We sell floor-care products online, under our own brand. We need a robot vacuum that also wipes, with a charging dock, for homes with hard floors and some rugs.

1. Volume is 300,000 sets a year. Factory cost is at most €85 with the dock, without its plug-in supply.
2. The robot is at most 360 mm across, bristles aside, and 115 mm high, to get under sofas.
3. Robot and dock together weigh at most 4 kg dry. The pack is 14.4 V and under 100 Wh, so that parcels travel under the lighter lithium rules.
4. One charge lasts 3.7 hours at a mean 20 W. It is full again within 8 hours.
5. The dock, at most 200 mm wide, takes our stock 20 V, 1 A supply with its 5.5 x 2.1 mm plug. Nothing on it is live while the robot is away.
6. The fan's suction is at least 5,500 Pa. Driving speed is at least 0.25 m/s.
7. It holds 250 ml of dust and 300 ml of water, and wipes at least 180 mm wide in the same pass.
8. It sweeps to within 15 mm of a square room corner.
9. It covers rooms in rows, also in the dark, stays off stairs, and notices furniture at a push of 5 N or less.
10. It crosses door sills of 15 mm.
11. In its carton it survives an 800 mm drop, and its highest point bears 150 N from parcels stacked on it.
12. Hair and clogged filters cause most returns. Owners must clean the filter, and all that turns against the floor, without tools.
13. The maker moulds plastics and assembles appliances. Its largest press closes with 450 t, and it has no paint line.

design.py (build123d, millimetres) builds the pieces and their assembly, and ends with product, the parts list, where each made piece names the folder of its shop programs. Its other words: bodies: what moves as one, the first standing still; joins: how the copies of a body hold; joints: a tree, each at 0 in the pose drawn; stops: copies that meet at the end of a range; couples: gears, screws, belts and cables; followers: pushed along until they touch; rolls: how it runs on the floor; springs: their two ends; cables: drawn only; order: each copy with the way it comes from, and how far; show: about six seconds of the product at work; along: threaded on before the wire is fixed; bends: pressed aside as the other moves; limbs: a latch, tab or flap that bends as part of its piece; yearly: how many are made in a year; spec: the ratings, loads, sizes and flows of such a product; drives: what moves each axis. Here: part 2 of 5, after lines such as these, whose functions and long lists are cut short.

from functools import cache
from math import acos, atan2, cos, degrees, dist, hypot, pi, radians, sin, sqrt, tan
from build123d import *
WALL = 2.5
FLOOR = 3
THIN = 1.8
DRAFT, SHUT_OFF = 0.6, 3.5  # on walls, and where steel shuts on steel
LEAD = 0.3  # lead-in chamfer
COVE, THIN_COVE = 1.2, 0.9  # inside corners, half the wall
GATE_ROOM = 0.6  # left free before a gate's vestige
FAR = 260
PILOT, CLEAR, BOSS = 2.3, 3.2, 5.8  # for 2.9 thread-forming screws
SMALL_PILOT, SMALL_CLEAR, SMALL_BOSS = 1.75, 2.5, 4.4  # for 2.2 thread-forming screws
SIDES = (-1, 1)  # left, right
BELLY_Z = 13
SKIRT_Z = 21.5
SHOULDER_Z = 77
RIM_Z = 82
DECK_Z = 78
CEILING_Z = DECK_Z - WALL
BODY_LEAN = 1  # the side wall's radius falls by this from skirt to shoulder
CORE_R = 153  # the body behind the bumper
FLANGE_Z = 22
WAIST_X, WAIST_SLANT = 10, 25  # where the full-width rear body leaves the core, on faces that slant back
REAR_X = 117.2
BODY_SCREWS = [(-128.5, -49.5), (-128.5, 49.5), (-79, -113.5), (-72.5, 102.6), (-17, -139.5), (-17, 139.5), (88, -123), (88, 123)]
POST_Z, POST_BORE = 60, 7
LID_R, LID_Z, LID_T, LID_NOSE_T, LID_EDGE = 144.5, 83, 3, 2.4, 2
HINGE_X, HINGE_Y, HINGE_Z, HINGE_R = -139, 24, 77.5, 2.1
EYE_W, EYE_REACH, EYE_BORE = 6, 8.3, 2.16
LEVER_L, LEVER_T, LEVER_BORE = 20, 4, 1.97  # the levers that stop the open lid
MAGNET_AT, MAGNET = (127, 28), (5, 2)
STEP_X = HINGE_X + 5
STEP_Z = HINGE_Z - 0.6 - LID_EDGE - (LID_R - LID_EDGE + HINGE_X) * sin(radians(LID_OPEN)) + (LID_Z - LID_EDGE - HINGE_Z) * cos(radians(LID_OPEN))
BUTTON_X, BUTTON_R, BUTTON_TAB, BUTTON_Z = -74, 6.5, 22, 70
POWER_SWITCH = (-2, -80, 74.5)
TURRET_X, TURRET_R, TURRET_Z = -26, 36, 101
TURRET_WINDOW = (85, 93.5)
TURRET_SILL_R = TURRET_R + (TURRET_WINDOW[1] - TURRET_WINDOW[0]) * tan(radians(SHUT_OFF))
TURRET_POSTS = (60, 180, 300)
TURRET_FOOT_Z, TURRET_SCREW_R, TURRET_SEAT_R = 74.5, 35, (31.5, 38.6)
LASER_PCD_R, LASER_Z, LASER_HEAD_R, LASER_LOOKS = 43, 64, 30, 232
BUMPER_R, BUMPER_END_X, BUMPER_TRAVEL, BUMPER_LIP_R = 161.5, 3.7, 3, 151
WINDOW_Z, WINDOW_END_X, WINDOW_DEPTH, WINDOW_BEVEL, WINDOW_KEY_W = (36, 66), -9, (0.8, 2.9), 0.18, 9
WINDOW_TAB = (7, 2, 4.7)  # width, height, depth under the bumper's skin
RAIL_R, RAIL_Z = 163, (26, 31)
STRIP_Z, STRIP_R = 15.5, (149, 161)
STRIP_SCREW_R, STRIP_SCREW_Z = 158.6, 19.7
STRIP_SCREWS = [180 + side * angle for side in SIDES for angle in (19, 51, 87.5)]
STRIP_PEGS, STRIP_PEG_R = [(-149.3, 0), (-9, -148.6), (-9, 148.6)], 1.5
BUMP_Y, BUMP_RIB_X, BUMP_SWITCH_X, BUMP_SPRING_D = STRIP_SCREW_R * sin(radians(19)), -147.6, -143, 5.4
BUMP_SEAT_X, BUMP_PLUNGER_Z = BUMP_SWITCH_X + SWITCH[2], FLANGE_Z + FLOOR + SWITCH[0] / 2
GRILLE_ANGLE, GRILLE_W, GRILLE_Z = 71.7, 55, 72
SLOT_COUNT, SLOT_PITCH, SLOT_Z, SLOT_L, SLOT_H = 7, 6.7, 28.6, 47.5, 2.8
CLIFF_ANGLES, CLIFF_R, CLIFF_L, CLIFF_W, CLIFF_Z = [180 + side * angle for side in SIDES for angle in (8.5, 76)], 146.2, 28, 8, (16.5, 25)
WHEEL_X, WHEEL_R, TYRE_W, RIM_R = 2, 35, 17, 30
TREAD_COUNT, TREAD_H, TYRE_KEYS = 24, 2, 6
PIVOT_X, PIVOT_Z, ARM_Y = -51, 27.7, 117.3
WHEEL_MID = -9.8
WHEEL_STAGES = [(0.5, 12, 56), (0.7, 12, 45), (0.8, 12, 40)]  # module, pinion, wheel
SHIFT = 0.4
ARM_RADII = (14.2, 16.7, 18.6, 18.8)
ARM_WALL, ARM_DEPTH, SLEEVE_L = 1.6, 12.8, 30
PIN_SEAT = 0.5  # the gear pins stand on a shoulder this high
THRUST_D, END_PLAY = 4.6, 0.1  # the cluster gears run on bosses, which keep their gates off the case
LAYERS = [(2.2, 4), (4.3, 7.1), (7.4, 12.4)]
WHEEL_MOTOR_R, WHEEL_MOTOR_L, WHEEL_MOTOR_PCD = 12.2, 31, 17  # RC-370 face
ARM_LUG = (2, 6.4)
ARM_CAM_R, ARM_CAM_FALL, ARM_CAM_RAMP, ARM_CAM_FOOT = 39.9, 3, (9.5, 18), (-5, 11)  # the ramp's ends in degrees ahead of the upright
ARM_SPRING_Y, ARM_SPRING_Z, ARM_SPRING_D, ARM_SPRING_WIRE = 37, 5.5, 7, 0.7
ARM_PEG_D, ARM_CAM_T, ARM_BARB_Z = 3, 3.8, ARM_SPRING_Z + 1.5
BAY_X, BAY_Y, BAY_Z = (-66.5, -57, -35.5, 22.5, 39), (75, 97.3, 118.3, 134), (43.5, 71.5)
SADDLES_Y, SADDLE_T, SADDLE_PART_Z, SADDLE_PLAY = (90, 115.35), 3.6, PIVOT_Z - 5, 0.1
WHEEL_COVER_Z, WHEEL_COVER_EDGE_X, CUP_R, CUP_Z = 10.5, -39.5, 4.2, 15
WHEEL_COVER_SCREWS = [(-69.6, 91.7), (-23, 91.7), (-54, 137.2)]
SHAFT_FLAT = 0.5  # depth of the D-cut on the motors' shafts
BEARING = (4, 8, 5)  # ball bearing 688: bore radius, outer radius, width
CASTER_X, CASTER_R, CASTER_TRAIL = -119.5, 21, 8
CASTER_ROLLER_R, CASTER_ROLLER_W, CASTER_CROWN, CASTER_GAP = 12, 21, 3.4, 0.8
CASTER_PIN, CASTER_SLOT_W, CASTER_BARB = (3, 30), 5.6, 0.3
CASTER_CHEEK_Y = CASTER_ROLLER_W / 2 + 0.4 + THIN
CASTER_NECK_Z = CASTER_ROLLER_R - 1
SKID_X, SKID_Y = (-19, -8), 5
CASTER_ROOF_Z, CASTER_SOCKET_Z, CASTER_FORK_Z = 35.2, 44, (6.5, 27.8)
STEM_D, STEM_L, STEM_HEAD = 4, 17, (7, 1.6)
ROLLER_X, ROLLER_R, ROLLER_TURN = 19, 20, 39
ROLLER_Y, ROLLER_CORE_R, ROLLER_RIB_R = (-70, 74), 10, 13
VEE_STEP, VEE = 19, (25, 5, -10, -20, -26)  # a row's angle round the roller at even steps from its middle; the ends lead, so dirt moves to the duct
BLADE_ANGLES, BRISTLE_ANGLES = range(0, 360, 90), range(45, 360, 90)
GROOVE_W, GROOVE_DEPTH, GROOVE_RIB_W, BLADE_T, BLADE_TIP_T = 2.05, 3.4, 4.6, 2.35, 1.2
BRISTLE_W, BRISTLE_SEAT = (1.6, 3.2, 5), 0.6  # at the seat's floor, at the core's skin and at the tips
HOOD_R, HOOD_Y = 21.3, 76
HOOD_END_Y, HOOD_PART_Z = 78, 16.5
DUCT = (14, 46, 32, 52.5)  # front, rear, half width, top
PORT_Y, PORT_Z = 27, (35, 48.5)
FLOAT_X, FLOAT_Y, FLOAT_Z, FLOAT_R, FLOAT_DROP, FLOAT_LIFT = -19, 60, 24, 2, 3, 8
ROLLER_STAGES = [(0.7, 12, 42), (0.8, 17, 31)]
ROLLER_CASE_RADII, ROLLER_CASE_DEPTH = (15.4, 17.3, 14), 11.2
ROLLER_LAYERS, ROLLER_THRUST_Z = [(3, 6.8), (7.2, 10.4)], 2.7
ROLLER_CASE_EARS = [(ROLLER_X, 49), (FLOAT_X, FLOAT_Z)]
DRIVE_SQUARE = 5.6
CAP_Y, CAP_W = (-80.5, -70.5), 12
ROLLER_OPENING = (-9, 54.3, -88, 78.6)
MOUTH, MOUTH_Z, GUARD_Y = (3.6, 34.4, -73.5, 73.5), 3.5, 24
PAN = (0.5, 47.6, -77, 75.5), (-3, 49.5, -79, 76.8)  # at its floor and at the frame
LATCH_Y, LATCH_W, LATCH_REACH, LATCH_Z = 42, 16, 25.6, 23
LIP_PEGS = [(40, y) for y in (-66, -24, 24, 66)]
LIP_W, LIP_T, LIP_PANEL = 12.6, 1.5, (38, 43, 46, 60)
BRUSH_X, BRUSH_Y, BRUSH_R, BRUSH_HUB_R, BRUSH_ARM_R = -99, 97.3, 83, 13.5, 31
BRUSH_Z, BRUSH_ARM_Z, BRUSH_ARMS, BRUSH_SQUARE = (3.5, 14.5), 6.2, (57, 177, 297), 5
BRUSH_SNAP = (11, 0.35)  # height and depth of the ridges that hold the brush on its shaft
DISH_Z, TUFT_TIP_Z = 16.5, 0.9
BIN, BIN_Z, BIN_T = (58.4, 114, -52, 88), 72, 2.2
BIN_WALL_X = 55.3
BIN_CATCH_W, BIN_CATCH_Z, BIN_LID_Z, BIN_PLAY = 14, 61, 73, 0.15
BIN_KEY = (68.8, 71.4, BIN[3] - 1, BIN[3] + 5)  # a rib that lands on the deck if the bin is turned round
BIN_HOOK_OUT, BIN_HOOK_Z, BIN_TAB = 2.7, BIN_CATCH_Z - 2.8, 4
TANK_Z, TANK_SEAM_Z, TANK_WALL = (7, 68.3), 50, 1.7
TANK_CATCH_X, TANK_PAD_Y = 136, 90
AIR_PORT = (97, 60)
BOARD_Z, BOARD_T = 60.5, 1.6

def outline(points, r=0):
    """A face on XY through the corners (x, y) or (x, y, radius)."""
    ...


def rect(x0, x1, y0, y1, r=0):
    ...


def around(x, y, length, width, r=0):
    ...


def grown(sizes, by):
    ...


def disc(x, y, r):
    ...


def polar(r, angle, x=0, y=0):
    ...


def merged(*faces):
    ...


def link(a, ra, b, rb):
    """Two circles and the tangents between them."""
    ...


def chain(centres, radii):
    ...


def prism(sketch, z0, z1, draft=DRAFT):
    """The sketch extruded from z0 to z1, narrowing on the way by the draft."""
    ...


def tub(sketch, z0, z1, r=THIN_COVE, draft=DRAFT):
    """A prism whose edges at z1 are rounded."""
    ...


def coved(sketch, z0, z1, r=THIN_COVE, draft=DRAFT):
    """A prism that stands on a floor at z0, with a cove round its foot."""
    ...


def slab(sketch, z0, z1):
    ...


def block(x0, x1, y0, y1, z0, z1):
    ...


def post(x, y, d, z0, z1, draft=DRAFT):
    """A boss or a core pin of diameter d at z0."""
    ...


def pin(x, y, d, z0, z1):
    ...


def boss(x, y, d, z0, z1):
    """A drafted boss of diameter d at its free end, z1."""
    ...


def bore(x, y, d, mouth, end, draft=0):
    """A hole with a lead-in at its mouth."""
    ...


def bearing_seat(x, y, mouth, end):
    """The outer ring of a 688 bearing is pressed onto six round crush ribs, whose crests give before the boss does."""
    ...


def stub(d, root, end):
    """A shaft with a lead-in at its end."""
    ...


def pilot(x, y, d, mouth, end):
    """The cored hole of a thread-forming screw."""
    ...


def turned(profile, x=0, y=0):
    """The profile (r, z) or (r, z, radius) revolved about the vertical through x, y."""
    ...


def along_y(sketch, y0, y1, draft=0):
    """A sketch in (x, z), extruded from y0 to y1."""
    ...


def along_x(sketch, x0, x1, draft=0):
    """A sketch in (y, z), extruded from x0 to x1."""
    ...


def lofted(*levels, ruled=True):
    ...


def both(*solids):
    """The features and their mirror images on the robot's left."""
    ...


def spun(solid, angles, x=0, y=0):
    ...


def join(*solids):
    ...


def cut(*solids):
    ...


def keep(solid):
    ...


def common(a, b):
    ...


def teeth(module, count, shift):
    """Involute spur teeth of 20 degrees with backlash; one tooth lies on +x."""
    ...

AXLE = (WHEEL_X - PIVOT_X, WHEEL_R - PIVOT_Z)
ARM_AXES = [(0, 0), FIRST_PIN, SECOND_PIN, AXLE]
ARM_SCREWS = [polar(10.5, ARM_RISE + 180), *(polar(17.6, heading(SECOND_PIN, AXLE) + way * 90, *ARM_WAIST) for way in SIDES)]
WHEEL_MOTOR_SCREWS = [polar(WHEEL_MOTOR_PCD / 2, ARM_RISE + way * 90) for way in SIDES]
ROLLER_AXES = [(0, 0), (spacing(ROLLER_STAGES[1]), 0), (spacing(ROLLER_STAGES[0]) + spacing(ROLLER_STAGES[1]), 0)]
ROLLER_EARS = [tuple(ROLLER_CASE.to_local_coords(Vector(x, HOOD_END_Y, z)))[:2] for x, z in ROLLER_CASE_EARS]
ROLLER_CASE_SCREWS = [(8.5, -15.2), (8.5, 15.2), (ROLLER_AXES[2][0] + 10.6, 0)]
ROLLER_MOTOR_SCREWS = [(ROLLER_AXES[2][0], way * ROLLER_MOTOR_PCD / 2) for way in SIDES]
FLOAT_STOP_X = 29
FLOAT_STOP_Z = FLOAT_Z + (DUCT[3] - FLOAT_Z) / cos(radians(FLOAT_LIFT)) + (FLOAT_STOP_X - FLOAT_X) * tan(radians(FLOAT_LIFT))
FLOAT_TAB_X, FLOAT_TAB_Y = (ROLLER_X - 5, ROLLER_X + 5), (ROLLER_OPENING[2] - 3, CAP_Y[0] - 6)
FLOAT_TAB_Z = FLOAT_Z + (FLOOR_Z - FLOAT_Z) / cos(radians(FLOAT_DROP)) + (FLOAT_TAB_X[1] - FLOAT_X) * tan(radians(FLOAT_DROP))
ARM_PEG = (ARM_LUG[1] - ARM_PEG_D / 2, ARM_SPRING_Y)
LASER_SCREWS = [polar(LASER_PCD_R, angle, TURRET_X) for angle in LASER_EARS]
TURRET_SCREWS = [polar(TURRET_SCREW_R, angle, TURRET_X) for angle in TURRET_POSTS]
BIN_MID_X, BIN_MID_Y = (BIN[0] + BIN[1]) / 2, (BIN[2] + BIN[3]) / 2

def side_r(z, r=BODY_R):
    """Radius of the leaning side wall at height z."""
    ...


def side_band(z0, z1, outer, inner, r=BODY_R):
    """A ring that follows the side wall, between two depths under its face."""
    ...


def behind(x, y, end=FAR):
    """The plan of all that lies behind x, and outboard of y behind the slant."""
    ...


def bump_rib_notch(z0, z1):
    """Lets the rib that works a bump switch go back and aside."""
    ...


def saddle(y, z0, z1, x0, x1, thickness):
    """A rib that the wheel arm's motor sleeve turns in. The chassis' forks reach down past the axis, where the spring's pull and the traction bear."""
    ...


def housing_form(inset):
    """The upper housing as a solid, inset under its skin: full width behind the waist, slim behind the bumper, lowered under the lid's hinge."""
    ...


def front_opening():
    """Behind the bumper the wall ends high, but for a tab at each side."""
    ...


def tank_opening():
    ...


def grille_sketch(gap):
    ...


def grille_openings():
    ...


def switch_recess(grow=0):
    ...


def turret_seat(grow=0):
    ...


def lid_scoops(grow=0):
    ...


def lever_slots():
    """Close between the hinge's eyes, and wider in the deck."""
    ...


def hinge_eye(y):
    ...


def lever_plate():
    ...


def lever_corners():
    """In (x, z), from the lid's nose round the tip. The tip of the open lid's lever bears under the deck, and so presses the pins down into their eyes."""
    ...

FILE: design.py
@cache
def make_upper_housing():
    top, roof = CEILING_Z + 0.5, housing_form(WALL / 2)
    rooted = lambda feature: common(feature, roof)
    with BuildPart() as housing:
        join(housing_form(0))
        cut(housing_form(WALL), front_opening(), tank_opening(), *grille_openings())
        # Bosses
        bosses = [(x, y, POST_Z) for x, y in BODY_SCREWS] + [(x, y, LASER_Z) for x, y in LASER_SCREWS]
        button_boss = BUTTON_X - BUTTON_TAB, 0
        join(*(rooted(boss(x, y, BOSS - 0.4, RIM_Z, z)) for x, y, z in bosses), boss(*button_boss, SMALL_BOSS, top, BUTTON_Z + 1.2))
        join(*(prism(rect(STEP_X + 1, x, y - 1.6, y + 1.6), top, STEP_Z - WALL + 0.3) for x, y in BODY_SCREWS[:2]))
        # Ribs that keep bellows, air coupling and grilles in place and stop the roller housing
        join(prism(rect(BIN_WALL_X + 0.3, BIN_WALL_X + 2.4, -PORT_Y + 0.3, PORT_Y - 0.3), top, PORT_Z[1]), rooted(prism(around(REAR_X - 1.4, AIR_PORT[0], 2.1, 5.1), RIM_Z, AIR_PORT[1] + 3)))
        join(prism(rect(FLOAT_STOP_X - 1.8, FLOAT_STOP_X + 0.18, -12, 12), top, FLOAT_STOP_Z))
        join(*map(rooted, spun(prism(rect(CORE_R - 1, side_r(GRILLE_Z) - WALL - 1.52, -0.8, 0.8), RIM_Z, GRILLE_Z - 1.5), [side * (GRILLE_ANGLE + way * 6) for side in SIDES for way in SIDES])))
        join(turret_seat(WALL), *map(rooted, lid_scoops(2)))
        join(switch_recess(1.8), *both(*(hinge_eye(HINGE_Y + way * (EYE_REACH - EYE_W / 2)) for way in SIDES)), post(*MAGNET_AT, MAGNET[0] + 3.4, top, DECK_Z - MAGNET[1] - 1.6))
        # The tank's catch: a tongue in the deck with a ramped hook
        x, tip = TANK_CATCH_X, TANK_Z[1] - 0.8
        hook = outline([(x - 1.6, top), (x + 1.6, top), (x + 1.5, tip + 0.9), (x - 0.1, tip), (x - 0.7, tip), (x - 1.5, tip + 0.95)])
        ramp = outline([(x, top), (x + 4.1, top), (x + 4, tip + 2.3), (x + 1.5, tip + 0.9), (x, tip + 0.9)])
        join(*(common(along_y(ramp, -7, 7), prism(around(x, y, 10, 1.7), top, 60)) for y in (-4, 0, 4)))
        join(common(along_y(hook, -7, 7), prism(around(TANK_CATCH_X, 0, 10, 12), top, 60)))
        cut(slab(rect(REAR_X + 1, TANK_CATCH_X + 6, -8.5, 8.5), CEILING_Z - 0.1, 80) - block(REAR_X, TANK_CATCH_X + 4.5, -7, 7, 0, 90))
        # Openings for bin, turret, button, switch and pins
        opening = merged(rect(BIN[0] - 0.3, BIN[1] + 0.3, BIN[2] - 3.2, BIN[3] + 3.2, 1), around(BIN_MID_X, BIN_MID_Y, BIN_CATCH_W + 1, BIN[3] - BIN[2] + 2 * BIN_TAB + 6.4, 1), rect(*grown(BIN_KEY, 0.7), 1))
        cut(slab(opening, CEILING_Z - 0.1, 80), pin(BUTTON_X, 0, 2 * BUTTON_R + 0.8, CEILING_Z - 0.1, 80), *lid_scoops(), *lever_slots(), *both(bump_rib_notch(STEP_Z + 1, STEP_Z - WALL - 1)))
        cut(prism(around(TURRET_X + TURRET_SEAT_R[1], 0, 2 * GATE_ROOM, 4.5), DECK_Z + 1, TURRET_FOOT_Z))  # for the turret cap's gate
        cut(turret_seat(), pin(TURRET_X, 0, 2 * TURRET_SEAT_R[0], 70, 80), *(pin(x, y, SMALL_CLEAR, 70, 80) for x, y in TURRET_SCREWS))
        cut(switch_recess(), slab(around(*POWER_SWITCH[:2], 18.95, 12.65), 70, 80), *both(along_y(disc(HINGE_X, HINGE_Z, EYE_BORE / 2), HINGE_Y - EYE_REACH - 1, HINGE_Y + EYE_REACH + 1)), pin(*MAGNET_AT, MAGNET[0] + 0.1, DECK_Z - MAGNET[1], 80))
        cut(*(pilot(x, y, PILOT, z, top) for x, y, z in bosses), pilot(*button_boss, SMALL_PILOT, BUTTON_Z + 1.2, top + 1))
    return housing.part


def make_lid():
    under = LID_Z - LID_T
    with BuildPart() as lid:
        join(turned([(0, LID_Z), (LID_R, LID_Z, LID_EDGE), (LID_R, DECK_Z), (LID_R - THIN, DECK_Z), (LID_R - THIN, under), (0, under)]))
        cut(block(-FAR, STEP_X + 2, -FAR, FAR, 70, LID_Z - LID_NOSE_T))
        # Stiffening ribs and the hinge's levers
        join(turned([(TURRET_R + 3, under + 1), (TURRET_R + 4.4, under + 1), (TURRET_R + 4.4, DECK_Z + 0.4), (TURRET_R + 3, DECK_Z + 0.4)], TURRET_X))
        join(*(block(x, x + 1.3, -half, half, DECK_Z + 0.4, under + 1) for x, half in ((-120, 74), (-100, 98), (30, 136), (50, 130), (120, 74))))
        join(*both(*(block(-100, 50.5, y, y + 1.3, DECK_Z + 0.4, under + 1) for y in (52, 94))))
        lever = common(along_y(outline(lever_corners()), 0, FAR), lever_plate())
        join(*both(lever, block(HINGE_X + 8, -100, HINGE_Y - 0.9, HINGE_Y + 0.9, DECK_Z + 0.4, under + 1)), pin(*MAGNET_AT, MAGNET[0] + 2.8, DECK_Z + 0.2, under + 1))
        cut(pin(*MAGNET_AT, MAGNET[0] + 0.1, DECK_Z, DECK_Z + 0.2 + MAGNET[1]))
        cut(pin(TURRET_X, 0, 2 * TURRET_R + 5.6, 70, 90), pin(BUTTON_X, 0, 2 * BUTTON_R + 1, 70, 90), *both(along_y(disc(HINGE_X, HINGE_Z, LEVER_BORE / 2), HINGE_Y - 3, HINGE_Y + 3)))
    return lid.part


def make_button():
    """Start button on a springy tab; its stem stands over the board's switch."""
    with BuildPart() as button:
        join(post(0, 0, 2 * BUTTON_R, BUTTON_Z, LID_Z), slab(link((0, 0), 3, (-BUTTON_TAB, 0), 3.2), BUTTON_Z, BUTTON_Z + 1.2))
        fillet(button.edges().sort_by(Axis.Z)[-1], 0.6)
        cut(post(0, 0, 2 * BUTTON_R - 2.8, BUTTON_Z, LID_Z - 1.6), pin(-BUTTON_TAB, 0, SMALL_CLEAR, 60, 80))
        join(post(0, 0, 2.8, LID_Z - 1, BOARD_Z + BOARD_T + 5.45))
    return button.part


def make_turret_cap():
    """Its ring and its three pillars stand in the deck's seat, and are screwed to it from below."""
    (sill, lintel), foot, inner = TURRET_WINDOW, TURRET_FOOT_Z, TURRET_SCREW_R - 2.1
    with BuildPart() as cap:
        join(turned([(0, TURRET_Z), (TURRET_R - 0.3, TURRET_Z, 2.5), (TURRET_R, lintel), (TURRET_R - 2, lintel), (TURRET_R - 2.2, TURRET_Z - 2, 0.8), (0, TURRET_Z - 2)]))
        join(turned([(TURRET_SILL_R + 0.2, foot), (TURRET_R + 2.3, foot), (TURRET_R + 2.1, sill - 1), (TURRET_R + 1.6, sill), (TURRET_SILL_R, sill)]))
        pillar = turned([(inner, foot), (TURRET_R + 1, foot), (TURRET_R + 1, sill - 1), (TURRET_SILL_R, sill), (TURRET_R, lintel), (TURRET_R - 1.2, TURRET_Z - 1.5), (inner - 0.25, TURRET_Z - 1.5)])
        join(*spun(common(pillar, prism(rect(0, 50, -2.45, 2.45), TURRET_Z, foot - 1)), TURRET_POSTS))
        # The windows' round corners
        corners = along_x(rect(-4, 4, sill - 1, lintel + 1).cut(*(around(way * 6.2, (sill + lintel) / 2, 8, lintel - sill, 1.8) for way in SIDES)), 0, 50)
        upper = turned([(TURRET_R - 1.9, lintel - 1.8), (TURRET_R - 0.1, lintel - 1.8), (TURRET_R - 0.1, lintel + 0.5), (TURRET_R - 1.9, lintel + 0.5)])
        lower = turned([(TURRET_R + 0.35, sill - 0.5), (TURRET_R + 1.3, sill - 0.5), (TURRET_R + 1.1, sill + 1.8), (TURRET_R, lintel - 1), (TURRET_R - 0.5, lintel - 1), (TURRET_R + 0.1, sill + 1.8)])
        join(*spun(common(corners, upper), TURRET_POSTS), *spun(common(corners, lower), TURRET_POSTS))
        cut(*spun(pilot(TURRET_SCREW_R, 0, SMALL_PILOT, foot, sill - 1), TURRET_POSTS))
    return cap.part


def make_grille():
    """Centred on +x; the same piece serves exhaust and speaker."""
    half = GRILLE_W / 2
    bars = both(block(0, FAR, half - 8.5, half - 7, 0, 90))
    with BuildPart() as grille:
        join(common(side_band(SKIRT_Z, GRILLE_Z + 2.5, 0, WALL + 1.45), block(0, FAR, -half - 2.5, half + 2.5, 0, 90)))
        cut(side_band(10, 80, -1, WALL + 0.05) - along_x(grille_sketch(0), 0, FAR), common(side_band(10, 80, WALL, 6), block(0, FAR, 2.5 - half, half - 2.5, 0, GRILLE_Z - 1.5).cut(*bars)))
        slots = Part([along_x(around(0, SLOT_Z + k * SLOT_PITCH, SLOT_L, SLOT_H, 1.3), CORE_R, FAR) for k in range(SLOT_COUNT)])
        cut(slots.cut(*(common(bar, side_band(10, 80, 1.4, 9)) for bar in bars)))
    return grille.part


# Bumper

def ahead_of(x, z):
    return prism(rect(-FAR, x, -FAR, FAR), z, 90)


def window_reach(gap):
    """All that lies ahead of the window's slanted ends."""
    return along_y(outline([(-FAR, 0), (WINDOW_END_X - 2.8 - gap, 0), (WINDOW_END_X + 2 - gap, 100), (-FAR, 100)]), -FAR, FAR)


def window_top(gap):
    return WINDOW_Z[1] - gap - WINDOW_BEVEL * WINDOW_DEPTH[0]


def window_room(gap, face):
    """The window's bevelled seat, shrunk by gap, from the depth face under the bumper's skin to the window's back; a key at the top centres it."""
    (z0, z1), back = WINDOW_Z, WINDOW_DEPTH[1] - 2 * gap
    low, high = lambda depth: z0 + gap + WINDOW_BEVEL * depth, lambda depth: z1 - gap - WINDOW_BEVEL * depth
    corners = [(face, low(face)), (face, high(face)), (back, high(back)), (back, low(back))]
    band = turned([(bumper_skin(z) - depth, z) for depth, z in corners])
    key = common(side_band(z1 - 3, window_top(gap), WINDOW_DEPTH[0], back, BUMPER_R), block(-FAR, 0, gap - WINDOW_KEY_W / 2, WINDOW_KEY_W / 2 - gap, 0, 90))
    return common(band, window_reach(gap)) + key


def bumper_skin(z):
    return side_r(z, BUMPER_R)

@cache
def make_bumper():
    inner, lip_z = BUMPER_R - WALL, DECK_Z + 0.15
    with BuildPart() as bumper:
        join(turned([(inner, SKIRT_Z), (BUMPER_R - 0.3, SKIRT_Z), (bumper_skin(RAIL_Z[0]), RAIL_Z[0]), (bumper_skin(SHOULDER_Z), SHOULDER_Z, 2), (157, RIM_Z, 1), (155, RIM_Z, 1), (BUMPER_LIP_R, lip_z + 1.3), (BUMPER_LIP_R, lip_z), (153, lip_z), (156, RIM_Z - 2), (inner - BODY_LEAN, SHOULDER_Z - 0.7)]))
        rail = turned([(inner + 1, RAIL_Z[0]), (RAIL_R, RAIL_Z[0]), (RAIL_R - 0.1, RAIL_Z[1] - 1), (BUMPER_R - 0.4, RAIL_Z[1] + 0.2), (inner + 1, RAIL_Z[1] + 0.2)])
        join(common(rail, ahead_of(WINDOW_END_X - 1.5, RAIL_Z[0] - 1)))
        join(along_x(disc(0, WINDOW_Z[1] + 3.8, 3.2), 1 - bumper_skin(WINDOW_Z[1]), -1.2 - bumper_skin(WINDOW_Z[1]), 25))
        # Ribs carry the strip's screws, back the window and bear on springs and switches
        room = turned([(0, SKIRT_Z), (BUMPER_R - 0.8, SKIRT_Z), (bumper_skin(SHOULDER_Z) - 0.8, SHOULDER_Z - 0.3), (156.3, RIM_Z - 1), (0, RIM_Z - 1)])
        ribs = spun(prism(around(STRIP_SCREW_R, 0, 5.2, 5.2, 1.6), RIM_Z, SKIRT_Z), STRIP_SCREWS) + both(prism(rect(-STRIP_SCREW_R, BUMP_RIB_X + 0.4, BUMP_Y - 2.4, BUMP_Y + 2.4), RIM_Z, BUMP_PLUNGER_Z - 1.5))
        join(*(common(rib, room) for rib in ribs))
        keep(ahead_of(BUMPER_END_X, SKIRT_Z - 1))
        cut(common(pin(0, 0, 2 * BUMPER_LIP_R + 3.4, DECK_Z - 1, RIM_Z), block(-FAR, STEP_X + 4, -FAR, FAR, 0, 90)))  # room for the lid's nose
        cut(window_room(0, -1), *spun(pilot(STRIP_SCREW_R, 0, SMALL_PILOT, SKIRT_Z, SKIRT_Z + 6), STRIP_SCREWS))
    return bumper.part


def make_bumper_window():
    """A tab behind its key takes the gate, clear of the bumper's wall."""
    (width, height, depth), top, skin = WINDOW_TAB, window_top(0.1), -bumper_skin(WINDOW_Z[1])
    with BuildPart() as window:
        join(window_room(0.1, WINDOW_DEPTH[0]), block(skin + 2, skin + depth, -width / 2, width / 2, top - height, top))
    return window.part


def strip_section(inset):
    return [(STRIP_R[0] + inset, STRIP_Z + inset, inset / 2), (STRIP_R[1] - 3 - inset / 2, STRIP_Z + inset), (STRIP_R[1] - inset, STRIP_Z + 4 + inset / 2), (STRIP_R[1] - inset + 0.05, SKIRT_Z + inset), (STRIP_R[0] + inset - 0.1, SKIRT_Z + inset)]


def make_bumper_strip():
    """A channel under the bumper, notched round the cliff sensors and the brush; its pegs run in the chassis' slots."""
    def notches(grow):
        sensors = spun(prism(around(CLIFF_R - 1, 0, 20.4 + 2 * grow, CLIFF_L + 8.5 + 2 * grow, 4), STRIP_Z - 1, SKIRT_Z + 1), CLIFF_ANGLES[::2])
        flanks = both(Rot(0, 0, 180 - 74) * prism(around(CLIFF_R - 1, 0, 19.2 + 2 * grow, CLIFF_L + 19 + 2 * grow, 4), STRIP_Z - 1, SKIRT_Z + 1))
        return sensors + flanks + both(post(BRUSH_X, BRUSH_Y, 2 * (BRUSH_HUB_R + 3.5 + grow), STRIP_Z - 1, SKIRT_Z + 1))
    end = BUMPER_END_X - (STRIP_R[1] - STRIP_R[0] + 1) * tan(radians(WAIST_SLANT))
    with BuildPart() as strip:
        join(turned(strip_section(0)))
        cut(turned(strip_section(THIN)).cut(*notches(THIN), *spun(post(STRIP_SCREW_R, 0, 7.7, STRIP_Z, 30), STRIP_SCREWS), prism(behind(end - 2, STRIP_R[0] - 1), STRIP_Z, 30)), *notches(0))
        cut(prism(behind(end, STRIP_R[0] - 1), STRIP_Z - 1, 30))
        join(*(post(x, y, 4, SKIRT_Z, STRIP_Z + 0.5) for x, y in STRIP_PEGS), *(post(x, y, 2 * STRIP_PEG_R + 0.01, SKIRT_Z, FLANGE_Z + FLOOR) for x, y in STRIP_PEGS))
        cut(*spun(pin(STRIP_SCREW_R, 0, SMALL_CLEAR, 10, 30), STRIP_SCREWS), *spun(post(STRIP_SCREW_R, 0, 4.65, STRIP_Z - 1, STRIP_SCREW_Z), STRIP_SCREWS))
    return strip.part


# Wheel modules: drawn for the left side, pivot at the origin

def arm_sketch(inset=0):
    return chain(ARM_AXES, [r - inset for r in ARM_RADII])


def pin_seat(at):
    """A 2 mm gear pin is pressed down to a shoulder; a blind hole in the cover carries its other end."""
    return pin(*at, 1.98, PIN_SEAT, 6), pin(*at, 1.2, -1, 3)


def barb_window(top):
    return prism(rect(ARM_PEG[0] - ARM_PEG_D - 0.6, ARM_PEG[0] - 0.7, ARM_SPRING_Y - 1.55, ARM_SPRING_Y + 1.55), -1, top, SHUT_OFF)


def arm_cam():
    """Its arc about the pivot keeps the drop switch pressed over a sill; its ramp frees it only near the end of the drop."""
    rear, crest = (ARM_LUG[1], sqrt(ARM_CAM_R**2 - ARM_LUG[1] ** 2)), polar(ARM_CAM_R, 90 + ARM_CAM_RAMP[0])
    tip = polar(ARM_CAM_R - ARM_CAM_FALL, 90 + ARM_CAM_RAMP[1])
    flanks = Wire.make_polygon([crest, tip, ARM_CAM_FOOT, (ARM_LUG[1], ARM_CAM_FOOT[1]), rear], close=False)
    cam = Face(Wire([Edge.make_three_point_arc(rear, (0, ARM_CAM_R), crest), *flanks.edges()]))
    return cam.fillet_2d(1, cam.vertices().sort_by(Axis.Y)[-3:])


@cache
def make_left_arm():
    """Gear case and motor sleeve, swinging about the motor's axis."""
    with BuildPart() as arm:
        join(prism(arm_sketch(), 0, ARM_DEPTH), post(0, 0, 2 * ARM_RADII[0] - 0.2, 0, -SLEEVE_L), coved(disc(*AXLE, BEARING[1] + 1.8), 0, -BEARING[2] - 0.2, ARM_WALL / 2))
        join(prism(rect(*ARM_LUG, 15, ARM_SPRING_Y - ARM_SPRING_D / 2 - 1), 0, ARM_SPRING_Z + 4))
        join(prism(arm_cam(), 0, ARM_CAM_T))
        # The spring's hook goes round a peg on the cam, under a barb
        join(post(*ARM_PEG, ARM_PEG_D - 0.1, 1, ARM_BARB_Z + 1.5), slab(rect(ARM_PEG[0] - ARM_PEG_D, ARM_PEG[0], ARM_SPRING_Y - 1, ARM_SPRING_Y + 1), ARM_BARB_Z, ARM_BARB_Z + 1.5))
        cut(tub(arm_sketch(1.55), ARM_DEPTH, ARM_WALL, ARM_WALL / 2), tub(disc(0, 0, WHEEL_MOTOR_R + 0.35), -SLEEVE_L, 0, ARM_WALL / 2, 0.5))
        join(*(post(x, y, SMALL_BOSS + 0.5, 0.5, ARM_DEPTH) for x, y in ARM_SCREWS), *(boss(*p, THRUST_D, 0.5, z - END_PLAY) for p, (z, _) in zip(ARM_AXES[1:3], LAYERS)))
        cut(bearing_seat(*AXLE, ARM_WALL, 1 - BEARING[2]), pin(*AXLE, 12.6, -10, 0), bore(0, 0, 6.6, 0, ARM_WALL))
        cut(*(hole for p in ARM_AXES[1:3] for hole in pin_seat(p)), *(pin(*p, CLEAR, -1, 3) for p in WHEEL_MOTOR_SCREWS), *(pilot(*p, SMALL_PILOT, ARM_DEPTH, ARM_WALL + 2) for p in ARM_SCREWS))
        cut(barb_window(ARM_BARB_Z))
    return arm.part


def make_right_arm():
    with BuildPart() as arm:
        add(make_left_arm())
        mirror(about=Plane.XY, mode=Mode.REPLACE)
    return arm.part


@cache
def make_left_arm_cover():
    with BuildPart() as cover:
        with BuildSketch(Plane.XY.offset(ARM_DEPTH)):
            add(arm_sketch(0.15))
            with Locations(*ARM_SCREWS):
                Circle(3.3)
        extrude(amount=THIN)
        join(*(pin(*p, 4.6, ARM_DEPTH, ARM_DEPTH + THIN + 0.8) for p in ARM_AXES[1:3]))
        cut(bore(*AXLE, 6.6, ARM_DEPTH, 20), *(bore(*p, 2.05, ARM_DEPTH, ARM_DEPTH + THIN) for p in ARM_AXES[1:3]))
        cut(*(pin(*p, SMALL_CLEAR, 0, 20) for p in ARM_SCREWS), *(pin(*p, 4.6, ARM_DEPTH + 1.1, 20) for p in ARM_SCREWS))
    return cover.part


def make_right_arm_cover():
    with BuildPart() as cover:
        add(make_left_arm_cover())
        mirror(about=Plane.XY, mode=Mode.REPLACE)
    return cover.part


def pinion(stage, z0, z1, d):
    with BuildPart() as gear:
        extrude(Pos(0, 0, z0) * teeth(stage[0], stage[1], SHIFT), amount=z1 - z0, dir=(0, 0, 1))
        cut(bore(0, 0, d, z0, z1) - block(d / 2 - SHAFT_FLAT + 0.02, 5, -5, 5, z0 + LEAD, z1 + 1))
    return gear.part


def cluster(wheel_stage, wheel_z, pinion_stage, pinion_z, hub_z, shift=SHIFT):
    """A wheel and the next stage's pinion in one piece, running on a 2 mm pin; the hub ends at hub_z, beyond the pinion."""
    with BuildPart() as gear:
        join(slab(teeth(wheel_stage[0], wheel_stage[2], -SHIFT), *wheel_z), slab(teeth(pinion_stage[0], pinion_stage[1], shift), *pinion_z))
        join(post(0, 0, 5, sum(wheel_z) / 2, hub_z))
        cut(pin(0, 0, 2.12, -1, 20))
    return gear.part


def make_wheel_pinion():
    return pinion(WHEEL_STAGES[0], LAYERS[0][0] - 0.3, LAYERS[0][1] + 0.2, 1.94)


def make_first_cluster():
    return cluster(WHEEL_STAGES[0], LAYERS[0], WHEEL_STAGES[1], (LAYERS[0][1], LAYERS[1][1] + 0.2), ARM_DEPTH - END_PLAY)


def make_second_cluster():
    return cluster(WHEEL_STAGES[1], LAYERS[1], WHEEL_STAGES[2], (LAYERS[1][1], ARM_DEPTH - END_PLAY), ARM_DEPTH - END_PLAY)


def axle_flats(play):
    return (disc(0, 0, BEARING[0] + play) & around(0, 0, 20, 6 + 2 * play)).faces()[0]


def make_axle_gear():
    seat = 1 - BEARING[2]
    with BuildPart() as gear:
        join(slab(teeth(WHEEL_STAGES[2][0], WHEEL_STAGES[2][2], -SHIFT), *LAYERS[2]), post(0, 0, 8.8, LAYERS[2][0], 1))
        join(pin(0, 0, 9, LAYERS[2][1], ARM_DEPTH - 0.15), pin(0, 0, 6.4, LAYERS[2][1], ARM_DEPTH + THIN))
        join(pin(0, 0, 2 * BEARING[0] + 0.08, seat, 1), prism(axle_flats(0), seat, WHEEL_MID - 1.2))
        cut(pilot(0, 0, PILOT, WHEEL_MID - 1.2, -1.5), post(0, 0, 3.8, ARM_DEPTH + THIN, 0.5))
    return gear.part


def tyre_keys(play):
    return spun(prism(around(RIM_R, 0, 2 + play, 3 + play), WHEEL_MID - 2.2, WHEEL_MID + 6), range(0, 360, 360 // TYRE_KEYS))


def make_wheel_hub():
    web, edge = (WHEEL_MID - 3.2, WHEEL_MID - 1.2), TYRE_W / 2
    with BuildPart() as hub:
        join(turned([(0, web[0]), (RIM_R - 2, web[0], THIN_COVE), (RIM_R - 1.9, WHEEL_MID - edge), (RIM_R - 0.08, WHEEL_MID - edge), (RIM_R, WHEEL_MID - 2.2), (RIM_R - 0.12, WHEEL_MID + edge), (RIM_R - 1.85, WHEEL_MID + edge), (RIM_R - 2, web[1], THIN_COVE), (0, web[1])]))
        join(boss(0, 0, 10.6, web[1], 1 - BEARING[2]), *tyre_keys(0), *spun(prism(rect(5, RIM_R - 1, -0.65, 0.65), web[1], WHEEL_MID + 3), range(30, 390, 60)))
        cut(prism(axle_flats(0.04), 1 - BEARING[2], web[1]), pin(0, 0, CLEAR, -20, 0))
    return hub.part


def make_tyre():
    """Two rows of blocks, half a pitch apart."""
    base, pitch = WHEEL_R - TREAD_H, 360 / TREAD_COUNT
    lug = outline([polar(base - 0.5, -pitch * 0.3), polar(WHEEL_R, -pitch * 0.22), (WHEEL_R, 0), polar(WHEEL_R, pitch * 0.22), polar(base - 0.5, pitch * 0.3)])
    with BuildPart() as tyre:
        with BuildSketch(Plane.XY.offset(WHEEL_MID)):
            Circle(base)
            Circle(RIM_R - 0.6, mode=Mode.SUBTRACT)
        extrude(amount=TYRE_W / 2, both=True)
        for row, way in enumerate(SIDES):
            join(*spun(slab(lug, WHEEL_MID, WHEEL_MID + way * TYRE_W / 2), [(k + row / 2) * pitch for k in range(TREAD_COUNT)]))
        cut(*spun(block(RIM_R - 1, RIM_R + 1, -1.5, 1.5, -30, 0), range(0, 360, 360 // TYRE_KEYS)))
    return tyre.part


@cache
def make_right_wheel_cover():
    """Closes the motor's bay; its saddles carry the sleeve, and its edge stops the dropping arm."""
    x0, x1, (_, y1, _, y3), edge = BAY_X[0] - 1.8, -19, BAY_Y, WHEEL_COVER_EDGE_X
    with BuildPart() as cover:
        with BuildSketch(Plane.XY.offset(WHEEL_COVER_Z)):
            add(outline([(x0, 69.5, 2), (x1, 69.5, 2), (x1, y1, 1), (BAY_X[2], y1), (BAY_X[2], ARM_Y - 0.6), (edge, ARM_Y - 0.6), (edge, y3, 1), (-50, y3 + 1), (-58, y3 + 2), (x0, y3 - 4, 3)]))
            with Locations(*WHEEL_COVER_SCREWS):
                Circle(CUP_R)
        extrude(amount=BELLY_Z - WHEEL_COVER_Z)
        join(*(post(x, y, 2 * CUP_R - 0.2, BELLY_Z, CUP_Z) for x, y in WHEEL_COVER_SCREWS), *(saddle(y - 0.1, BELLY_Z, SADDLE_PART_Z - 0.2, BAY_X[0] + 0.5, BAY_X[2] - 0.5, 2.6) for y in SADDLES_Y))
        cut(*(pin(x, y, CLEAR, 0, 20) for x, y in WHEEL_COVER_SCREWS), *(pin(x, y, 5.8, 0, CUP_Z - 1.4) for x, y in WHEEL_COVER_SCREWS))
    return cover.part


def make_left_wheel_cover():
    with BuildPart() as cover:
        add(make_right_wheel_cover())
        mirror(about=Plane.XZ, mode=Mode.REPLACE)
    return cover.part


# Caster: swivel axis at the origin

def caster_bowl(inset):
    z0, z1 = CASTER_FORK_Z
    return turned([(0, z0 + inset), (CASTER_R - 0.25 - inset, z0 + inset, 11.5 - inset), (CASTER_R - inset, z1 + inset), (0, z1 + inset)])


def caster_house(grow, top):
    """The roller's room, whose front follows the barrel, or its outside."""
    half, front = CASTER_CHEEK_Y - THIN + grow, CASTER_TRAIL - CASTER_ROLLER_R - CASTER_GAP - grow
    side = front + (CASTER_CROWN + 0.2) * half / (half - grow)
    plan = Face(Wire([Edge.make_three_point_arc((side, half), (front, 0), (side, -half)), *Wire.make_polygon([(side, -half), (30, -half), (30, half), (side, half)], close=False).edges()]))
    return prism(plan.fillet_2d(2 + grow, plan.vertices().sort_by(Axis.X)[:2]), 5, top)


def caster_pin_slot(neck):
    """In (x, z): the pin's round seat, open below through a neck of that width and a funnel."""
    x, z, mouth = CASTER_TRAIL, CASTER_NECK_Z, CASTER_SLOT_W / 2
    side = [(mouth + 0.1, 5), (mouth, z - 2), (neck / 2, z - 0.2), (neck / 2, CASTER_ROLLER_R)]
    return merged(outline([(x + way * u, v) for way in SIDES for u, v in side[::way]]), disc(x, CASTER_ROLLER_R, CASTER_PIN[0] / 2 + 0.03))


def make_caster_fork():
    """A skid bowl with two runners, and a house for the roller. The pin lies open from below: it bears in the house's cheeks, and its ends snap in behind two pairs of barbs."""
    top, (d, length) = CASTER_FORK_Z[1], CASTER_PIN
    end = length / 2 + 0.3
    with BuildPart() as fork:
        join(caster_bowl(0), *both(common(caster_bowl(-0.7), prism(rect(*SKID_X, SKID_Y - 0.8, SKID_Y + 0.8), 16, 5))))
        cut(caster_bowl(THIN).cut(caster_house(THIN, top + 1), prism(around(CASTER_TRAIL, 0, d + 2.6, 50), 5, CASTER_ROLLER_R + 1)))
        join(post(0, 0, STEM_D + 4.4, top, CASTER_ROOF_Z))
        cut(caster_house(0, top - THIN), pin(0, 0, STEM_D - 0.06, 20, 40))
        cut(along_y(caster_pin_slot(d + 0.06), -CASTER_CHEEK_Y, CASTER_CHEEK_Y), along_y(caster_pin_slot(d - 2 * CASTER_BARB), -end, end))
        cut(*both(block(CASTER_TRAIL - d / 2 - 0.03, CASTER_TRAIL + d / 2 + 0.03, CASTER_CHEEK_Y - 0.12, end, CASTER_ROLLER_R, CASTER_ROLLER_R + d)))
    return fork.part


def make_caster_roller():
    half, r = CASTER_ROLLER_W / 2, CASTER_ROLLER_R
    edge, rim = r - CASTER_CROWN, r - CASTER_CROWN - 0.9
    with BuildPart() as roller:
        with BuildSketch(Plane.XZ):
            with BuildLine():
                ThreePointArc((edge, -half), (r, 0), (edge, half))
                Polyline((edge, half), (rim, half), (rim - 0.1, 1), (3.5, 1), (3.35, half), (1.7, half), (1.6, 0), (1.7, -half), (3.35, -half), (3.5, -1), (rim - 0.1, -1), (rim, -half), (edge, -half))
            make_face()
        revolve(axis=Axis.Z)
    return roller.part


def make_caster_stem():
    with BuildPart() as stem:
        join(turned([(0, STEM_HEAD[1]), (STEM_HEAD[0] / 2, STEM_HEAD[1], 0.5), (STEM_HEAD[0] / 2, 0), (STEM_D / 2, 0), (STEM_D / 2, 0.4 - STEM_L), (STEM_D / 2 - 0.4, -STEM_L), (0, -STEM_L)]))
    return stem.part


# Main roller and its floating housing

def hood(grow):
    """The roller's chamber, or its outside."""
    r, low = HOOD_R + grow, HOOD_PART_Z if grow else BELLY_Z - 1
    arch = along_y(outline([(ROLLER_X - r - 0.35, low), (ROLLER_X + r + 0.35, low), (ROLLER_X + r, ROLLER_R + r, r - 0.3), (ROLLER_X - r, ROLLER_R + r, r - 0.3)]), -FAR, FAR)
    chamber = common(arch, prism(rect(-FAR, FAR, -HOOD_Y - grow, HOOD_Y + 2 * grow), low, 60))
    ends = [edge for face in chamber.faces().sort_by(Axis.Y)[:: len(chamber.faces()) - 1] for edge in face.edges() if edge.center().Z > low + 0.1]
    return chamber if grow else chamber.fillet(THIN_COVE, ends)


def duct(grow):
    x0, x1, half, top = DUCT
    return tub(rect(x0 + 2 - grow, x1 - 2 + grow, 2 - half - grow, half - 2 + grow, 2 + grow), HOOD_PART_Z if grow else BELLY_Z - 1, top - 2 + grow, THIN_COVE + grow / 4)


def cap_pocket(grow):
    return prism(rect(ROLLER_X - CAP_W / 2 - 0.25 - grow, ROLLER_X + CAP_W / 2 + 0.25 + grow, CAP_Y[0] - 5 - grow, -HOOD_Y + 1), HOOD_PART_Z if grow else BELLY_Z - 1, 2 * ROLLER_R - BELLY_Z + 0.05 + grow)


def make_roller_housing():
    bar = (FLOAT_Y - 7.3, FLOAT_Y + 7.3)
    with BuildPart() as housing:
        join(hood(1.9))
        join(duct(2))
        fillet([edge for edge in housing.edges(Select.NEW) if edge.center().Z > HOOD_PART_Z + 0.1], THIN_COVE)
        join(cap_pocket(THIN))
        extrude(housing.faces().sort_by(Axis.Z)[0], amount=HOOD_PART_Z - BELLY_Z)
        # Pivot bars between ribs, catches for the cover, the tab that ends its drop and the gear case's bosses
        join(*both(*(prism(rect(FLOAT_X - 3, 0, y - 1, y + 1), HOOD_PART_Z, FLOAT_Z + 3.2) for y in bar), along_y(disc(FLOAT_X, FLOAT_Z, FLOAT_R), *bar)))
        join(*both(prism(around(ROLLER_X, LATCH_Y, 2 * LATCH_REACH - 0.4, 2.4), HOOD_PART_Z, LATCH_Z)), slab(rect(*FLOAT_TAB_X, *FLOAT_TAB_Y), FLOAT_TAB_Z, FLOAT_TAB_Z + 2.2))
        x, z = ROLLER_CASE_EARS[0]
        join(along_y(disc(FLOAT_X, FLOAT_Z, 2.5), bar[1], HOOD_END_Y + 1), common(along_y(link((x, z), 2.2, (x, z - 8), 2.3), 60, 90), prism(rect(0, 40, HOOD_END_Y - 8, 90), z - 9, z + 3)))
        cut(hood(0), duct(0), cap_pocket(0), block(-FAR, FAR, HOOD_END_Y, FAR, 0, 90))
        cut(along_y(link((ROLLER_X, ROLLER_R), BEARING[1] + 1.9, (ROLLER_X, 5), BEARING[1] + 2.1), HOOD_Y - 2, 90), along_x(rect(-PORT_Y, PORT_Y, *PORT_Z, 3), DUCT[1] - 4, DUCT[1] + 1))
        cut(*(along_y(disc(x, z, SMALL_PILOT / 2), HOOD_END_Y - 6.5, 90) for x, z in ROLLER_CASE_EARS))
    return housing.part


def roller_case_sketch(inset=0):
    return chain(ROLLER_AXES, [r - inset for r in ROLLER_CASE_RADII])


def make_roller_case():
    """Gear case of the roller: output at the origin, motor along +x."""
    with BuildPart() as case:
        join(prism(roller_case_sketch(), 0, ROLLER_CASE_DEPTH), post(0, 0, 2 * BEARING[1] + 3.6, 0, -3.4), *(slab(link(ear, 3, (ear[0], ear[1] / 2), 5), 0, THIN) for ear in ROLLER_EARS))
        cut(tub(roller_case_sketch(1.55), ROLLER_CASE_DEPTH, ARM_WALL, ARM_WALL / 2))
        join(*(post(x, y, SMALL_BOSS + 0.5, 0.5, ROLLER_CASE_DEPTH) for x, y in ROLLER_CASE_SCREWS), post(0, 0, 2 * BEARING[1] + 3.6, 1, 2.6), boss(*ROLLER_AXES[1], THRUST_D, 0.5, ROLLER_THRUST_Z))
        cut(bearing_seat(0, 0, 2.6, -2.4), pin(0, 0, 12.6, -10, 0), *pin_seat(ROLLER_AXES[1]), bore(*ROLLER_AXES[2], 10.2, 0, ARM_WALL))
        cut(*(pin(*p, 2.7, -1, 3) for p in ROLLER_MOTOR_SCREWS), *(pin(*p, SMALL_CLEAR, -1, 3) for p in ROLLER_EARS), *(pilot(*p, SMALL_PILOT, ROLLER_CASE_DEPTH, ARM_WALL + 2) for p in ROLLER_CASE_SCREWS))
    return case.part


def make_roller_case_cover():
    thrust_z = ROLLER_LAYERS[1][1] + END_PLAY
    with BuildPart() as cover:
        with BuildSketch(Plane.XY.offset(ROLLER_CASE_DEPTH)):
            add(roller_case_sketch(0.15))
            with Locations(*ROLLER_CASE_SCREWS):
                Circle(2.6)
        extrude(amount=THIN)
        join(pin(*ROLLER_AXES[1], THRUST_D, thrust_z, ROLLER_CASE_DEPTH + THIN + 0.6))
        cut(bore(0, 0, 5.6, ROLLER_CASE_DEPTH, 20), bore(*ROLLER_AXES[1], 2.05, thrust_z, ROLLER_CASE_DEPTH + 1.4), *(pin(*p, SMALL_CLEAR, 0, 20) for p in ROLLER_CASE_SCREWS))
    return cover.part


def make_roller_pinion():
    return pinion(ROLLER_STAGES[0], ROLLER_LAYERS[1][0] - 0.8, ROLLER_LAYERS[1][1] + 0.3, 2.24)


def make_roller_cluster():
    return cluster(ROLLER_STAGES[0], ROLLER_LAYERS[1], ROLLER_STAGES[1], (ROLLER_THRUST_Z + END_PLAY, ROLLER_LAYERS[1][0]), ROLLER_THRUST_Z + END_PLAY, 0)


def make_roller_gear():
    """Output gear with the square stub that drives the roller."""
    with BuildPart() as gear:
        join(slab(teeth(ROLLER_STAGES[1][0], ROLLER_STAGES[1][2], 0), *ROLLER_LAYERS[0]), pin(0, 0, 10, 2.6, 4), stub(2 * BEARING[0] + 0.08, 3, -2.4))
        join(boss(0, 0, 7, 5, ROLLER_CASE_DEPTH - 0.15), pin(0, 0, 5.4, 5, ROLLER_CASE_DEPTH + THIN), slab(around(0, 0, DRIVE_SQUARE, DRIVE_SQUARE, 0.6), -8.2, -2))
        chamfer(gear.faces().sort_by(Axis.Z)[0].edges(), LEAD)
        cut(post(0, 0, 3, ROLLER_CASE_DEPTH + THIN, 1), post(0, 0, 2.6, -8.2, -0.5))
    return gear.part


def vee(section):
    """A row that winds round the roller from its middle to both ends; section gives its corners in (x, z) at each angle."""
    half = Plane.XZ * lofted(*((outline(section(angle)), k * VEE_STEP) for k, angle in enumerate(VEE)), ruled=False)
    return half + half.mirror(Plane.XZ)


def on_roller(r, angle, aside=0):
    return polar(aside, -angle, *polar(r, 90 - angle))


def in_groove(angle, *corners):
    """Corners measured from the mouth of a blade's groove, whose walls run along the pull of the mould."""
    x, z = on_roller(ROLLER_RIB_R, angle)
    return [(x + u, z + v) for u, v in corners]


def groove_section(angle):
    return in_groove(angle, *((way * (GROOVE_W / 2 + z * tan(radians(1))), z) for way, z in ((-1, -GROOVE_DEPTH), (1, -GROOVE_DEPTH), (1, 3), (-1, 3))))


def groove_rib_section(angle):
    half = GROOVE_RIB_W / 2
    return in_groove(angle, (-half - 0.1, -7), (half + 0.1, -7), (half - 0.05, 3), (0.05 - half, 3))


def blade_section(angle):
    half, tip = BLADE_T / 2, [on_roller(ROLLER_R - 0.02, angle, way * BLADE_TIP_T / 2) for way in (1, -1)]
    return in_groove(angle, (-half, 0), (-half, -GROOVE_DEPTH), (half, -GROOVE_DEPTH), (half, 0)) + tip


def bristle_section(angle, seat=False):
    """The row of bristles, which fans out to its tips, or its shallow seat in the core."""
    (floor, skin, tips), r = BRISTLE_W, ROLLER_CORE_R
    levels = [(r - BRISTLE_SEAT, floor), *([(r + BRISTLE_SEAT, 2 * skin - floor)] if seat else [(r, skin), (sqrt(ROLLER_R**2 - tips**2 / 4), tips)])]
    return [on_roller(r, angle, way * w / 2) for way in SIDES for r, w in levels[::way]]


def round_roller(solid, angles):
    return [Rot(0, angle, 0) * solid for angle in angles]


def make_roller_core():
    """A tube along y with four V-shaped channels for the blades, and seats for the bristles between them."""
    y0, y1 = ROLLER_Y
    with BuildPart() as core:
        join(along_y(disc(0, 0, ROLLER_CORE_R), y0, y1))
        join(*round_roller(common(vee(groove_rib_section), along_y(disc(0, 0, ROLLER_RIB_R), y0, y1)), BLADE_ANGLES))
        keep(Rot(-90, 0, 0) * turned([(0, y0), (BEARING[1] + 0.6, y0), (ROLLER_R, y0 + 0.4), (ROLLER_R, y1 - 0.4), (BEARING[1], y1), (0, y1)]))
        cut(*round_roller(vee(groove_section), BLADE_ANGLES), *round_roller(vee(lambda angle: bristle_section(angle, seat=True)), BRISTLE_ANGLES))
        cut(Rot(-90, 0, 0) * bearing_seat(0, 0, y0, y0 + BEARING[2]), Rot(-90, 0, 0) * turned([(0, y0), (BEARING[1] - 0.7, y0), (BEARING[1] - 2, y1 - 13), (0, y1 - 9.5)]))
        cut(along_y(disc(0, 0, 7.8), y1, y1 - 7, DRAFT) - along_y(disc(0, 0, 5.4), y1 - 8, y1 + 1, DRAFT), along_y(around(0, 0, DRIVE_SQUARE + 0.2, DRIVE_SQUARE + 0.2, 0.5), y1 - 6, y1))
    return core.part


def roller_strip(section):
    """A blade or a row of bristles, notched where it passes the cover's guard bars."""
    notch = turned([(ROLLER_RIB_R + 0.4, GUARD_Y - 2.8, 1), (30, GUARD_Y - 2.8), (30, GUARD_Y + 2.8), (ROLLER_RIB_R + 0.4, GUARD_Y + 2.8, 1)])
    with BuildPart() as strip:
        join(vee(section))
        keep(block(-30, 30, ROLLER_Y[0], ROLLER_Y[1] - 1, 0, 30))
        cut(*both(Rot(-90, 0, 0) * notch))
    return strip.part


def make_roller_blade():
    return roller_strip(blade_section)


def make_bristle_row():
    return roller_strip(bristle_section)


def make_roller_cap():
    """Idle end: a block for the housing's pocket, and a stub for the bearing. Its z runs along the roller."""
    length, high = CAP_Y[1] - CAP_Y[0], 2 * (ROLLER_R - BELLY_Z)
    with BuildPart() as cap:
        join(prism(around(0, 0, CAP_W, high, 1.5), 0, -length), pin(0, 0, 10, 0, 0.5), stub(2 * BEARING[0] + 0.08, 0, BEARING[2] + 0.5))
        cut(prism(around(0, 0, CAP_W - 3.6, high - 3.6, 1), -length, -THIN), post(0, 0, 4.4, -3, BEARING[2] - 1.2))
    return cap.part


def latch_width():
    return prism(around(ROLLER_X, LATCH_Y, 90, LATCH_W), 0, 30, SHUT_OFF)


def latch_arm(way):
    """One of the roller cover's snap arms; way is -1 in front of the roller and 1 behind it. A pull on the cover's tabs ramps it off."""
    x, root = lambda reach: ROLLER_X + way * (LATCH_REACH + reach), MOUTH_Z + 1 if way > 0 else BELLY_Z - 1.5
    section = outline([(x(0.2), root), (x(1.7), root), (x(1.3), LATCH_Z + 3.2), (x(0.2), LATCH_Z + 3.2), (x(-0.9), LATCH_Z + 1.3), (x(-0.9), LATCH_Z + 0.62), (x(0), LATCH_Z - 0.28)])
    return common(along_y(section, 0, FAR), latch_width())


def latch_window(way, top):
    """Under a barb, as wide as its arm."""
    corners = (0.35, 0), (0.35 - top * tan(radians(DRAFT)), top), (top * tan(radians(SHUT_OFF)) - 2.45, top), (-2.45, 0)
    return common(along_y(outline([(ROLLER_X + way * (LATCH_REACH + reach), z) for reach, z in corners]), 0, FAR), latch_width())


def roller_pan(inset):
    return lofted((rect(*grown(PAN[0], -inset), 2), MOUTH_Z + inset), (rect(*grown(PAN[1], -inset), 2), BELLY_Z - 2 + inset))

def make_roller_cover():
    frame, floor = grown(ROLLER_OPENING, -1), MOUTH_Z + THIN
    with BuildPart() as cover:
        join(slab(rect(*frame, 1), BELLY_Z - 2, BELLY_Z), roller_pan(0))
        fillet(cover.faces().filter_by(Plane.XY).sort_by(Axis.Z)[1].inner_wires()[0].edges(), THIN_COVE - 0.2)
        join(*both(slab(rect(frame[0] - 5, frame[0] + 1, LATCH_Y - 6.5, LATCH_Y + 6.5, 1), BELLY_Z - 2, BELLY_Z)))
        cut(roller_pan(THIN), slab(rect(*grown(PAN[1], -THIN), 2), BELLY_Z - 0.3, BELLY_Z + 1))
        # The wall behind the mouth meets the housing's rim from end to end; in the middle it curves up into the duct
        wall_x, (_, duct_x, half, _) = ROLLER_X + HOOD_R, DUCT
        walls = prism(rect(wall_x, wall_x + 1.8, -FAR, FAR), floor - 1, BELLY_Z), prism(rect(wall_x + 1, duct_x - 0.2, -half, half), floor - 1, BELLY_Z), prism(rect(wall_x + 1, FAR, -half, half), floor - 1, floor + 4)
        join(*(common(wall, roller_pan(THIN / 2) + slab(rect(*grown(PAN[1], -THIN / 2)), BELLY_Z - 1.2, BELLY_Z)) for wall in walls))
        throat = along_y(outline([(MOUTH[1], floor), (duct_x - 2.1, floor, 4), (duct_x - 2, BELLY_Z + 1), (MOUTH[1], BELLY_Z + 1)]), -FAR, FAR)
        cut(common(throat, prism(rect(0, FAR, 2 - half, half - 2), BELLY_Z + 1, 0)))
        # A rest and a keeper for the roller's cap
        join(prism(around(ROLLER_X, -HOOD_Y - 0.4, CAP_W, 2), floor + 0.5, BELLY_Z), prism(around(ROLLER_X, CAP_Y[0] - 1, CAP_W - 2, 1.8), BELLY_Z - 1, ROLLER_R + 3))
        cut(slab(rect(*MOUTH, 1), 0, floor + 0.5).cut(*both(block(0, 40, GUARD_Y - 1.3, GUARD_Y + 1.3, -1, floor))), along_y(disc(ROLLER_X, ROLLER_R, BEARING[1] + 2.1), HOOD_Y - 4, 90))
        cut(block(ROLLER_X - 14.5, ROLLER_X + 14.5, HOOD_END_Y - 0.2, 90, 0, 20), *both(*(latch_window(way, BELLY_Z + 1) for way in SIDES)))
        join(*both(block(MOUTH[0] - 1, MOUTH[1] + 1, GUARD_Y - 1.3, GUARD_Y + 1.3, floor - 0.5, floor + 0.9)))
        join(*both(*(latch_arm(way) for way in SIDES)), *(pin(x, y, 3.3, MOUTH_Z - 1.7, MOUTH_Z + 0.5) for x, y in LIP_PEGS))
    return cover.part


def make_roller_lip():
    """A squeegee behind the mouth: its foot is pegged and bonded under the cover, and its blade trails on the floor."""
    x, foot = MOUTH[1], MOUTH_Z - LIP_T
    with BuildPart() as lip:
        join(along_y(outline([(x, MOUTH_Z), (x + LIP_W, MOUTH_Z), (x + LIP_W, foot), (x + 2, foot, 0.5), (x + 2, 0), (x + 1.2, 0), (x, foot + 0.6)]), *MOUTH[2:]))
        cut(*(pin(x, y, 3.1, 0, 5) for x, y in LIP_PEGS), *both(slab(rect(*LIP_PANEL, 0.5), 0, foot + 0.3)))
    return lip.part


def bellows_section(out):
    return around(0, 0, 2 * (PORT_Y + out), PORT_Z[1] - PORT_Z[0] + 2 * out, 3 + out)


def bellows_body(inset):
    """Along its own z, from the roller housing's port to the bin. Its two folds hold 19 mm of wall, and the highest float takes 15."""
    levels = [(0.15, -3.9), (0.15, 0.9), (4.3, 2.8), (0.15, 4.65), (4.3, 6.5), (0.05, 8.4), (0.05, 11.8), (1, BIN[0] + 0.75 - DUCT[1])]
    return lofted(*((bellows_section(out - inset), z) for out, z in levels))


def make_bellows():
    with BuildPart() as bellows:
        join(bellows_body(0))
        # Two flanges button it into the housing's port, and a third lies before the chassis' wall
        join(*(slab(bellows_section(1.5), z0, z1) for z0, z1 in ((-3.9, -2.3), (-0.2, 0.9), (8.4, 9.4))))
        cut(bellows_body(1.3))
    return bellows.part


# Side brush: axis at the origin

def make_tuft():
    """Nylon bristles that fan out toward the floor."""
    root, tip = disc(0, BRUSH_ARM_Z, 1.3), Pos(0, TUFT_TIP_Z) * Face(Wire([Edge.make_ellipse(5, TUFT_TIP_Z)]))
    with BuildPart() as tuft:
        join(along_x(root, BRUSH_ARM_R - 10, BRUSH_ARM_R + 0.5), Plane.YZ * lofted((root, BRUSH_ARM_R + 0.5), (tip, BRUSH_R)))
    return tuft.part


def brush_ridges(play, angles):
    """Ridges in the hub's square hole, or with some play their grooves in the shaft. Their gentle flanks let the brush be pulled off."""
    (z, deep), face = BRUSH_SNAP, BRUSH_SQUARE / 2
    crest, root = (face - deep - play, 0.4 + play), (face + 0.3, 1.7 + 2 * play)
    ridge = outline([(crest[0], z - crest[1]), (root[0], z - root[1]), (root[0], z + root[1]), (crest[0], z + crest[1])])
    return spun(along_y(ridge, -1.2 - play, 1.2 + play), angles)
